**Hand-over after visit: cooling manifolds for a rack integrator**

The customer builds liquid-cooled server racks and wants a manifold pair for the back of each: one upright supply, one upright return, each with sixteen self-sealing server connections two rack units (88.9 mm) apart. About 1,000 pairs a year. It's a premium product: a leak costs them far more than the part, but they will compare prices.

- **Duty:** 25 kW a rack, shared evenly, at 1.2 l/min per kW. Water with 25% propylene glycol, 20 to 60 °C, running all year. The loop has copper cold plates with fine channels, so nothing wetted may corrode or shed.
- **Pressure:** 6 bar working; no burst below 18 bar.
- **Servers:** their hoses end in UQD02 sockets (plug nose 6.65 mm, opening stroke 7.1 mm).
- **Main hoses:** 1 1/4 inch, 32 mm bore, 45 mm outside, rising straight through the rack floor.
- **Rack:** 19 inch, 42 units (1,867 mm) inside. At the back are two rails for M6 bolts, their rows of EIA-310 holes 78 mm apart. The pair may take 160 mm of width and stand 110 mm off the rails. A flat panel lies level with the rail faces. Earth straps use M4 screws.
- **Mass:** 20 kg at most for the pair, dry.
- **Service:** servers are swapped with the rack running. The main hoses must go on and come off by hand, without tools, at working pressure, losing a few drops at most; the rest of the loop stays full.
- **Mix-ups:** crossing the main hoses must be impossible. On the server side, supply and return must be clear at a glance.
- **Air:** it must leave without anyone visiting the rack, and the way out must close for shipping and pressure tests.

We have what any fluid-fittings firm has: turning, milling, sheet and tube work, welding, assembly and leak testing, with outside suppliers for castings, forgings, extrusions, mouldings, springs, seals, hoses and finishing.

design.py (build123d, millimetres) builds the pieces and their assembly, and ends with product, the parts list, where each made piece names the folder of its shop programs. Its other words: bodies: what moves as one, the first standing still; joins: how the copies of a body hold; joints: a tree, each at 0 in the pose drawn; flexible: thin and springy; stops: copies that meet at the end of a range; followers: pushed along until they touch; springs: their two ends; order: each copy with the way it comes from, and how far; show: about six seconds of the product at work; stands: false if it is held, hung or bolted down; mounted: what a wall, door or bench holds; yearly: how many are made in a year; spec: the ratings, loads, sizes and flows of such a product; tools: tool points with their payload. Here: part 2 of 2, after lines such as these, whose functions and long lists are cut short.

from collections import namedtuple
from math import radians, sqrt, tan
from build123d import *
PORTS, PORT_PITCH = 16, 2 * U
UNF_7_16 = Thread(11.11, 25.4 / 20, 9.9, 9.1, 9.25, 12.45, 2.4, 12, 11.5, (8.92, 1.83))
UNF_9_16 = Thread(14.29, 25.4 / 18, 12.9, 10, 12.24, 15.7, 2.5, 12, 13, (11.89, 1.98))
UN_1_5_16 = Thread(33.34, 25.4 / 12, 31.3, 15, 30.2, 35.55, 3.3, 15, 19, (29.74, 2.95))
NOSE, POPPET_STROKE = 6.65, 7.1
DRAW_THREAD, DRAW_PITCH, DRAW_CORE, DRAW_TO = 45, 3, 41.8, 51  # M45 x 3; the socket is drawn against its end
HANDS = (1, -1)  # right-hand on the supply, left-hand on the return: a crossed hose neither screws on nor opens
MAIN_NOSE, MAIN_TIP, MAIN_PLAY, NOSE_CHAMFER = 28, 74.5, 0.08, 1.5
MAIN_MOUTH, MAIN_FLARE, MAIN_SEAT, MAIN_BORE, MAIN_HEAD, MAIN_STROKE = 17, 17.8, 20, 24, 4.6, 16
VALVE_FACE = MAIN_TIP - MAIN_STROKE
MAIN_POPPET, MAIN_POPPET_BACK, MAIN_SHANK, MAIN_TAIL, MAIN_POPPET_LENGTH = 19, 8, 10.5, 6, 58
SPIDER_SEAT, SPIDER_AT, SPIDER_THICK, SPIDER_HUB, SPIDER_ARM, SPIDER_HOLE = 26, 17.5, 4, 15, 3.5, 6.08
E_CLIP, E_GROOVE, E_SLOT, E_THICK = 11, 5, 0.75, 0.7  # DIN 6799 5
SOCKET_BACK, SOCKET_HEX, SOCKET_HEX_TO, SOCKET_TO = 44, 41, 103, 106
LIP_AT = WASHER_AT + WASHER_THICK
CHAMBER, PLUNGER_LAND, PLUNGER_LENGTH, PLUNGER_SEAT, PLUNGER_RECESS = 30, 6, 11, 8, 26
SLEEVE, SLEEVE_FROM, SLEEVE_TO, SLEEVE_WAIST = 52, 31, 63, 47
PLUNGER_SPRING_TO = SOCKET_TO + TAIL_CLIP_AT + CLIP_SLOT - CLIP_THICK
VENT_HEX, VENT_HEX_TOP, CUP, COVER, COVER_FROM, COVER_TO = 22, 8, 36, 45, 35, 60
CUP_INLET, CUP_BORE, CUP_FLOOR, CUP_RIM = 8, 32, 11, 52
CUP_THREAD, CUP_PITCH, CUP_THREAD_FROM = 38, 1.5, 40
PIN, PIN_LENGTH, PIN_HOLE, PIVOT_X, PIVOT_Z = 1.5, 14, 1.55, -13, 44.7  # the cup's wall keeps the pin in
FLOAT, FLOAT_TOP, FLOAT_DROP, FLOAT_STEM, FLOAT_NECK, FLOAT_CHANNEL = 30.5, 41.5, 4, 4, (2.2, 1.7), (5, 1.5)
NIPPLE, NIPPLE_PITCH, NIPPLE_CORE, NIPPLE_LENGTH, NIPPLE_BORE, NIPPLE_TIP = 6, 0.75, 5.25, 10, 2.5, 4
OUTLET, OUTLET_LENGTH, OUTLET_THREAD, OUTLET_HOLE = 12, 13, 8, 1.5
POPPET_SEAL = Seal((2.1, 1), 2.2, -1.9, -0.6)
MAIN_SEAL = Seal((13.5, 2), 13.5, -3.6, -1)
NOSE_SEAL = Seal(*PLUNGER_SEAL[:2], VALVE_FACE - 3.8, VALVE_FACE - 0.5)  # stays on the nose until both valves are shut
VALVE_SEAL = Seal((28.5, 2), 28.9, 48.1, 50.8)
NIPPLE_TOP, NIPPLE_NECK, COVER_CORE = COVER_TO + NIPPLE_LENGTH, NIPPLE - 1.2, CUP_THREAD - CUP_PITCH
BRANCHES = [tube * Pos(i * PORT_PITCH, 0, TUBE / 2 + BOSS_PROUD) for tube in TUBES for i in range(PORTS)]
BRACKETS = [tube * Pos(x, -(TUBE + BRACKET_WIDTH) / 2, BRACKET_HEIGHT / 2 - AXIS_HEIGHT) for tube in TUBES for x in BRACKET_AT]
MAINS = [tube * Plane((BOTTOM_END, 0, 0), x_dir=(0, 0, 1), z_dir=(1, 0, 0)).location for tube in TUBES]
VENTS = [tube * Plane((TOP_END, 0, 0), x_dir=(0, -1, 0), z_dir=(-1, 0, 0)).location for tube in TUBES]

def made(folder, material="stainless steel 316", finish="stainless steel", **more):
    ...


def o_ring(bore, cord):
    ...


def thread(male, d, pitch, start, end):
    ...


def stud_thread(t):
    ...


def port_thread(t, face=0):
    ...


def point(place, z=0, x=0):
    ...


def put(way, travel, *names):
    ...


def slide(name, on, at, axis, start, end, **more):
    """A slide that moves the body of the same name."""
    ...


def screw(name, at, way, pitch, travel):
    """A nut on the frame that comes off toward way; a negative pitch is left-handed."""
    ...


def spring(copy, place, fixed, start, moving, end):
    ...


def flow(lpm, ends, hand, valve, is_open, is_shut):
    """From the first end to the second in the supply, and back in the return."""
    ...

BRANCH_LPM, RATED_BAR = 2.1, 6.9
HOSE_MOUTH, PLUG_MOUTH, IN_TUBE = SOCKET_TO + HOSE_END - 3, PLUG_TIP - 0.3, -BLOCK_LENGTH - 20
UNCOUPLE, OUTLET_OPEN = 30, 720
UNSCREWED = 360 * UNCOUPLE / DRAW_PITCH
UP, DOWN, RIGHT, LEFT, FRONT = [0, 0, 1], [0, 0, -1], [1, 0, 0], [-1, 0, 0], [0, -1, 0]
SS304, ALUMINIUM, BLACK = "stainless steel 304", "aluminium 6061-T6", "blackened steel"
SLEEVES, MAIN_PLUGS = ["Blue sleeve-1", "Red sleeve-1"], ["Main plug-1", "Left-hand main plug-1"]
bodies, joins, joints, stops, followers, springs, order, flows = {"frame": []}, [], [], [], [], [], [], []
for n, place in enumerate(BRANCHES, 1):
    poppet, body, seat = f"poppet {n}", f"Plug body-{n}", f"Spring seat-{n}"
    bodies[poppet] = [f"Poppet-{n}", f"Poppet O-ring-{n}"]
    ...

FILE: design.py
for n, (main, vent, plug, sleeve_copy, hand) in enumerate(zip(MAINS, VENTS, MAIN_PLUGS, SLEEVES, HANDS), 1):
    # Tube: the bosses are laser welded, the ends and brackets TIG welded
    branches = range((n - 1) * PORTS + 1, n * PORTS + 1)
    bosses, brackets = [f"Port boss-{i}" for i in branches], [f"Bracket-{2 * n - 1}", f"Bracket-{2 * n}"]
    joins += [[copy, f"Tube-{n}", "weld"] for copy in [*bosses, *brackets, f"Top cap-{n}", f"End block-{n}"]]
    order.append({"group": f"tube {n}", "steps": [{"put": [f"Tube-{n}"]}, put(UP, 15, *bosses), put(LEFT, 10, f"Top cap-{n}"),
                                                  put(RIGHT, 10, f"End block-{n}"), put(FRONT, 10, *brackets)]})

    # Main coupling: unscrewing the sleeve backs the socket off, and both valves shut while the thread still holds
    socket, sleeve, poppet, plunger, tail = f"socket {n}", f"sleeve {n}", f"main poppet {n}", f"plunger {n}", f"Hose tail-{n}"
    bodies[socket] = [f"{name}-{n}" for name in ("Socket", "Socket O-ring", "Thrust washer", "Snap ring", "Stem", "E-clip", "Hose tail", "Hose", "Ferrule")]
    bodies[socket] += [f"{name}-{n + 2}" for name in ("Spider", "Circlip", "Socket O-ring", "Valve O-ring", "Main port O-ring")]
    bodies.update({sleeve: [sleeve_copy], poppet: [f"Main poppet-{n}", f"Valve O-ring-{n}"], plunger: [f"Plunger-{n}"]})
    joins += [[f"Ferrule-{n}", tail, "crimp"], [f"Ferrule-{n}", f"Hose-{n}", "crimp"], [f"Hose-{n}", tail, "crimp"]]
    joints += [screw(sleeve, point(main, DRAW_TO), RIGHT, hand * DRAW_PITCH, UNCOUPLE),
               {"name": socket, "type": "hinge", "on": sleeve, "moves": socket, "at": point(main, LIP_AT), "axis": [-hand, 0, 0]},  # the hose doesn't turn
               slide(poppet, "frame", point(main, VALVE_FACE), RIGHT, 0, MAIN_STROKE),
               slide(plunger, socket, point(main, MAIN_TIP), LEFT, 0, MAIN_STROKE)]
    stops.append({"joint": sleeve, "at": 0, "between": [f"Socket-{n}", plug]})
    followers += [{"joint": poppet, "between": [f"Main poppet-{n}", f"Stem-{n}"], "toward": 1},
                  {"joint": plunger, "between": [f"Plunger-{n}", plug], "toward": 1}]
    springs += [spring(f"Main poppet spring-{n}", main, "frame", SPIDER_AT + SPIDER_THICK, poppet, VALVE_FACE - MAIN_POPPET_BACK),
                spring(f"Plunger spring-{n}", main, socket, PLUNGER_SPRING_TO, plunger, MAIN_TIP + PLUNGER_SEAT)]
    flows += [flow(PORTS * BRANCH_LPM, [point(main, HOSE_MOUTH), point(main, IN_TUBE)], hand, sleeve, 0, 360 * MAIN_STROKE / DRAW_PITCH),
              flow(BRANCH_LPM, [point(main, IN_TUBE), point(BRANCHES[branches[0] - 1], PLUG_MOUTH)], hand, f"poppet {branches[0]}", POPPET_STROKE, 0)]
    order += [
        {"group": poppet, "steps": [{"put": [f"Main poppet-{n}"]}, put(RIGHT, 6, f"Valve O-ring-{n}")]},
        {"group": f"main plug {n}", "steps": [
            {"put": [plug]}, put(LEFT, 80, f"@{poppet}"), put(LEFT, 70, f"Main poppet spring-{n}"), put(LEFT, 40, f"Spider-{n}"),
            put(LEFT, 35, f"Circlip-{n}"), put(LEFT, 20, f"Main port O-ring-{n}")]},
        {"group": f"stem {n}", "steps": [
            {"put": [f"Stem-{n}"]}, put(RIGHT, 8, f"Spider-{n + 2}"), put(FRONT, 10, f"E-clip-{n}"), put(LEFT, 6, f"Valve O-ring-{n + 2}")]},
        {"group": f"hose end {n}", "steps": [
            {"put": [tail]}, put(RIGHT, 110, f"Ferrule-{n}"), put(RIGHT, 110, f"Hose-{n}"), put(LEFT, 20, f"Main port O-ring-{n + 2}"),
            put(LEFT, 30, f"@stem {n}"), put(LEFT, 60, f"Circlip-{n + 2}")]},
        {"group": socket, "steps": [
            {"put": [f"Socket-{n}"]}, put(LEFT, 30, f"Socket O-ring-{n + 2}"), put(LEFT, 25, f"Socket O-ring-{n}"),
            put(LEFT, 15, sleeve_copy), put(LEFT, 30, f"Thrust washer-{n}"), put(LEFT, 30, f"Snap ring-{n}"),
            put(RIGHT, 45, f"Plunger-{n}"), put(RIGHT, 35, f"Plunger spring-{n}"), put(RIGHT, 60, f"@hose end {n}")]}]

    # Vent: air lets the float sink, and its head pulls the lever's pad off the orifice; two turns open the outlet cap
    float_, lever, outlet = f"float {n}", f"lever {n}", f"outlet cap {n}"
    bodies.update({float_: [f"Float-{n}", f"Float base-{n}"], lever: [f"Lever-{n}", f"Pad-{n}"], outlet: [f"Outlet cap-{n}", f"Outlet disc-{n}"]})
    joins += [[f"Pad-{n}", f"Lever-{n}", "snap"], [f"Outlet disc-{n}", f"Outlet cap-{n}", "press"],
              [f"Float base-{n}", f"Float-{n}", "weld"]]  # spin welded
    joints += [slide(float_, "frame", point(vent, FLOAT_TOP), RIGHT, 0, FLOAT_DROP, holds_by="load"),
               screw(outlet, point(vent, COVER_TO), LEFT, NIPPLE_PITCH, OUTLET_THREAD + 0.2),
               {"name": lever, "type": "hinge", "on": "frame", "moves": lever, "at": point(vent, PIVOT_Z, PIVOT_X), "axis": UP, "range": [-0.5, 17]}]
    stops += [{"joint": float_, "at": FLOAT_DROP, "between": [f"Float base-{n}", f"Vent cup-{n}"]},
              {"joint": outlet, "at": 0, "between": [f"Outlet cap-{n}", f"Vent cover-{n}"]}]
    followers.append({"joint": lever, "between": [f"Lever-{n}", f"Float-{n}"], "pushed": True})
    order += [
        {"group": lever, "steps": [{"put": [f"Lever-{n}"]}, put(LEFT, 5, f"Pad-{n}")]},
        {"group": float_, "steps": [{"put": [f"Float-{n}"]}, put(RIGHT, 5, f"Float base-{n}")]},
        {"group": outlet, "steps": [{"put": [f"Outlet cap-{n}"]}, put(RIGHT, 15, f"Outlet disc-{n}")]},
        {"group": f"float on lever {n}", "steps": [{"put": [f"@{lever}"]}, put(FRONT, 35, f"@{float_}")]},
        {"group": f"vent valve {n}", "steps": [
            {"put": [f"Valve cap-{n}"]}, put(RIGHT, 12, f"Valve cap O-ring-{n}"), put(RIGHT, 10, f"@float on lever {n}"), put(UP, 20, f"Pin-{n}")]},
        {"group": f"vent {n}", "steps": [
            {"put": [f"Vent cup-{n}"]}, put(LEFT, 45, f"@vent valve {n}"), put(LEFT, 5, f"Valve cap O-ring-{n + 2}"),
            put(LEFT, 25, f"Vent cover-{n}"), put(LEFT, 12, f"@{outlet}"), put(RIGHT, 12, f"Vent port O-ring-{n}")]}]

    # The fittings are screwed in, and the hose end is coupled
    order += [
        {"group": f"manifold {n}", "steps": [
            {"put": [f"@tube {n}"]}, *[put(UP, 15, f"@plug {i}") for i in branches],
            put(RIGHT, 20, f"@main plug {n}"), put(LEFT, 15, f"@vent {n}"), put(RIGHT, 50, f"@{socket}")]},
        put(UP, 60, f"@manifold {n}")]


def every(name, value, count=2):
    return {f"{name} {n + 1}": value for n in range(count)}


MAIN_PLUG_THREADS = [stud_thread(UN_1_5_16), thread(True, DRAW_THREAD, DRAW_PITCH, SLEEVE_FROM, DRAW_TO)]
SLEEVE_THREADS = [thread(False, DRAW_THREAD, DRAW_PITCH, SLEEVE_FROM, DRAW_TO)]

product = {
    "name": "Rack liquid cooling manifold pair",
    "yearly": 1000,
    "pieces": {
        "Tube": made("tube", SS304),
        "Port boss": made("port_boss", SS304, threads=[port_thread(UNF_7_16)]),
        "Top cap": made("top_cap", SS304, threads=[port_thread(UNF_9_16)]),
        "End block": made("end_block", SS304, threads=[port_thread(UN_1_5_16)]),
        "Bracket": made("bracket", SS304),
        "Plug body": made("plug_body", finish=BLACK, set=True, threads=[stud_thread(UNF_7_16)]),
        "Blue ring": made("colour_ring", ALUMINIUM, "#2c4a86 anodised aluminium"),
        "Red ring": made("colour_ring", ALUMINIUM, "#8c2228 anodised aluminium"),
        "Poppet": made("poppet"),
        "Poppet spring": made("poppet_spring", SS304),
        "Spring seat": made("spring_seat"),
        "Main plug": made("main_plug", finish=BLACK, threads=MAIN_PLUG_THREADS),
        "Left-hand main plug": made("left_hand_main_plug", finish=BLACK, threads=MAIN_PLUG_THREADS),
        "Main poppet": made("main_poppet"),
        "Main poppet spring": made("main_poppet_spring", SS304),
        "Spider": made("spider"),
        "Socket": made("socket", finish=BLACK, threads=[port_thread(UN_1_5_16, SOCKET_TO)]),
        "Blue sleeve": made("sleeve", ALUMINIUM, "#2035b5 anodised aluminium", threads=SLEEVE_THREADS),
        "Red sleeve": made("left_hand_sleeve", ALUMINIUM, "#9c1c26 anodised aluminium", threads=SLEEVE_THREADS),
        "Thrust washer": made("thrust_washer", "acetal (POM)", "white plastic"),
        "Stem": made("stem"),
        "Plunger": made("plunger"),
        "Plunger spring": made("plunger_spring", SS304),
        "Hose tail": made("hose_tail", finish=BLACK, threads=[stud_thread(UN_1_5_16)]),
        "Ferrule": made("ferrule", SS304, BLACK, set=True),
        "Vent cup": made("vent_cup", finish=BLACK, threads=[stud_thread(UNF_9_16), thread(True, CUP_THREAD, CUP_PITCH, CUP_THREAD_FROM, CUP_RIM)]),
        "Float": made("float", "PP", "white plastic"),
        "Float base": made("float_base", "PP", "white plastic"),
        "Valve cap": made("valve_cap"),
        "Lever": made("lever", SS304),
        "Pad": made("pad", "rubber EPDM", "black rubber"),
        "Vent cover": made("vent_cover", finish=BLACK, threads=[thread(False, CUP_THREAD, CUP_PITCH, COVER_FROM, CUP_RIM),
                                                                thread(True, NIPPLE, NIPPLE_PITCH, COVER_TO, NIPPLE_TOP)]),
        "Outlet cap": made("outlet_cap", finish=BLACK, threads=[thread(False, NIPPLE, NIPPLE_PITCH, 0, OUTLET_THREAD)]),
        "Outlet disc": made("outlet_disc", "rubber EPDM", "black rubber"),
        "Port O-ring": o_ring(*UNF_7_16.ring),
        "Vent port O-ring": o_ring(*UNF_9_16.ring),
        "Main port O-ring": o_ring(*UN_1_5_16.ring),
        "Poppet O-ring": o_ring(*POPPET_SEAL.ring),
        "Valve O-ring": o_ring(*MAIN_SEAL.ring),
        "Socket O-ring": o_ring(*NOSE_SEAL.ring),
        "Valve cap O-ring": o_ring(*VALVE_SEAL.ring),
        "Pin": {"bought": f"ISO2338 {PIN}x{PIN_LENGTH}", "material": "stainless steel 316"},
        "E-clip": {"bought": f"DIN6799 {E_GROOVE}", "material": "stainless spring steel 301", "finish": "stainless steel"},
        "Circlip": {"bought": "bore circlip DIN 472 26 x 1.2, stainless", "material": "stainless spring steel 301", "finish": "stainless steel", "grams": 2, "flexible": True},
        "Snap ring": {"bought": "flat wire shaft snap ring SW 38 x 1.5, stainless", "material": "stainless spring steel 301", "finish": "stainless steel", "grams": 3, "flexible": True},
        "Hose": {"bought": "coolant hose EPDM 32 x 45, braided, 16 bar, bursts at 64", "material": "rubber EPDM", "finish": "light grey rubber",
                 "grams": 110},  # a stub of the hose that runs on to the distribution unit
    },
    "bodies": bodies, "joins": joins, "joints": joints, "stops": stops, "followers": followers, "springs": springs, "order": order,
    "show": [{"move": {**every("poppet", POPPET_STROKE, len(BRANCHES)), **every("outlet cap", OUTLET_OPEN), **every("float", FLOAT_DROP)}, "seconds": 1},
             {"move": {**every("poppet", 0, len(BRANCHES)), **every("outlet cap", 0), **every("float", 0)}, "seconds": 1},
             {"move": {**every("sleeve", UNSCREWED), **every("socket", UNSCREWED)}, "seconds": 2.2},
             {"move": {**every("sleeve", 0), **every("socket", 0)}, "seconds": 2.2}],
    "stands": False,
    "mounted": [f"Bracket-{n + 1}" for n in range(len(BRACKETS))],
    "spec": {
        "mates": [["Plug body-1", "UQD02 plug"]],  # nose and stroke are the standard's, its lengths and latch are scaled from UQD04
        "swap": {"pull": RIGHT, "grip": SLEEVES[0], "release": "sleeve 1", "tools": False},
        "loop": {"of": "PG25", "lpm": PORTS * BRANCH_LPM, "bar": RATED_BAR},
        "watts": 28000,  # heat carried off, at 1.2 l/min a kW; it draws no power
        "grams": 16500,
        "flows": flows,
        "loads": [{"in": f"Tube-{n}", "bar": RATED_BAR} for n in (1, 2)],
    },
}
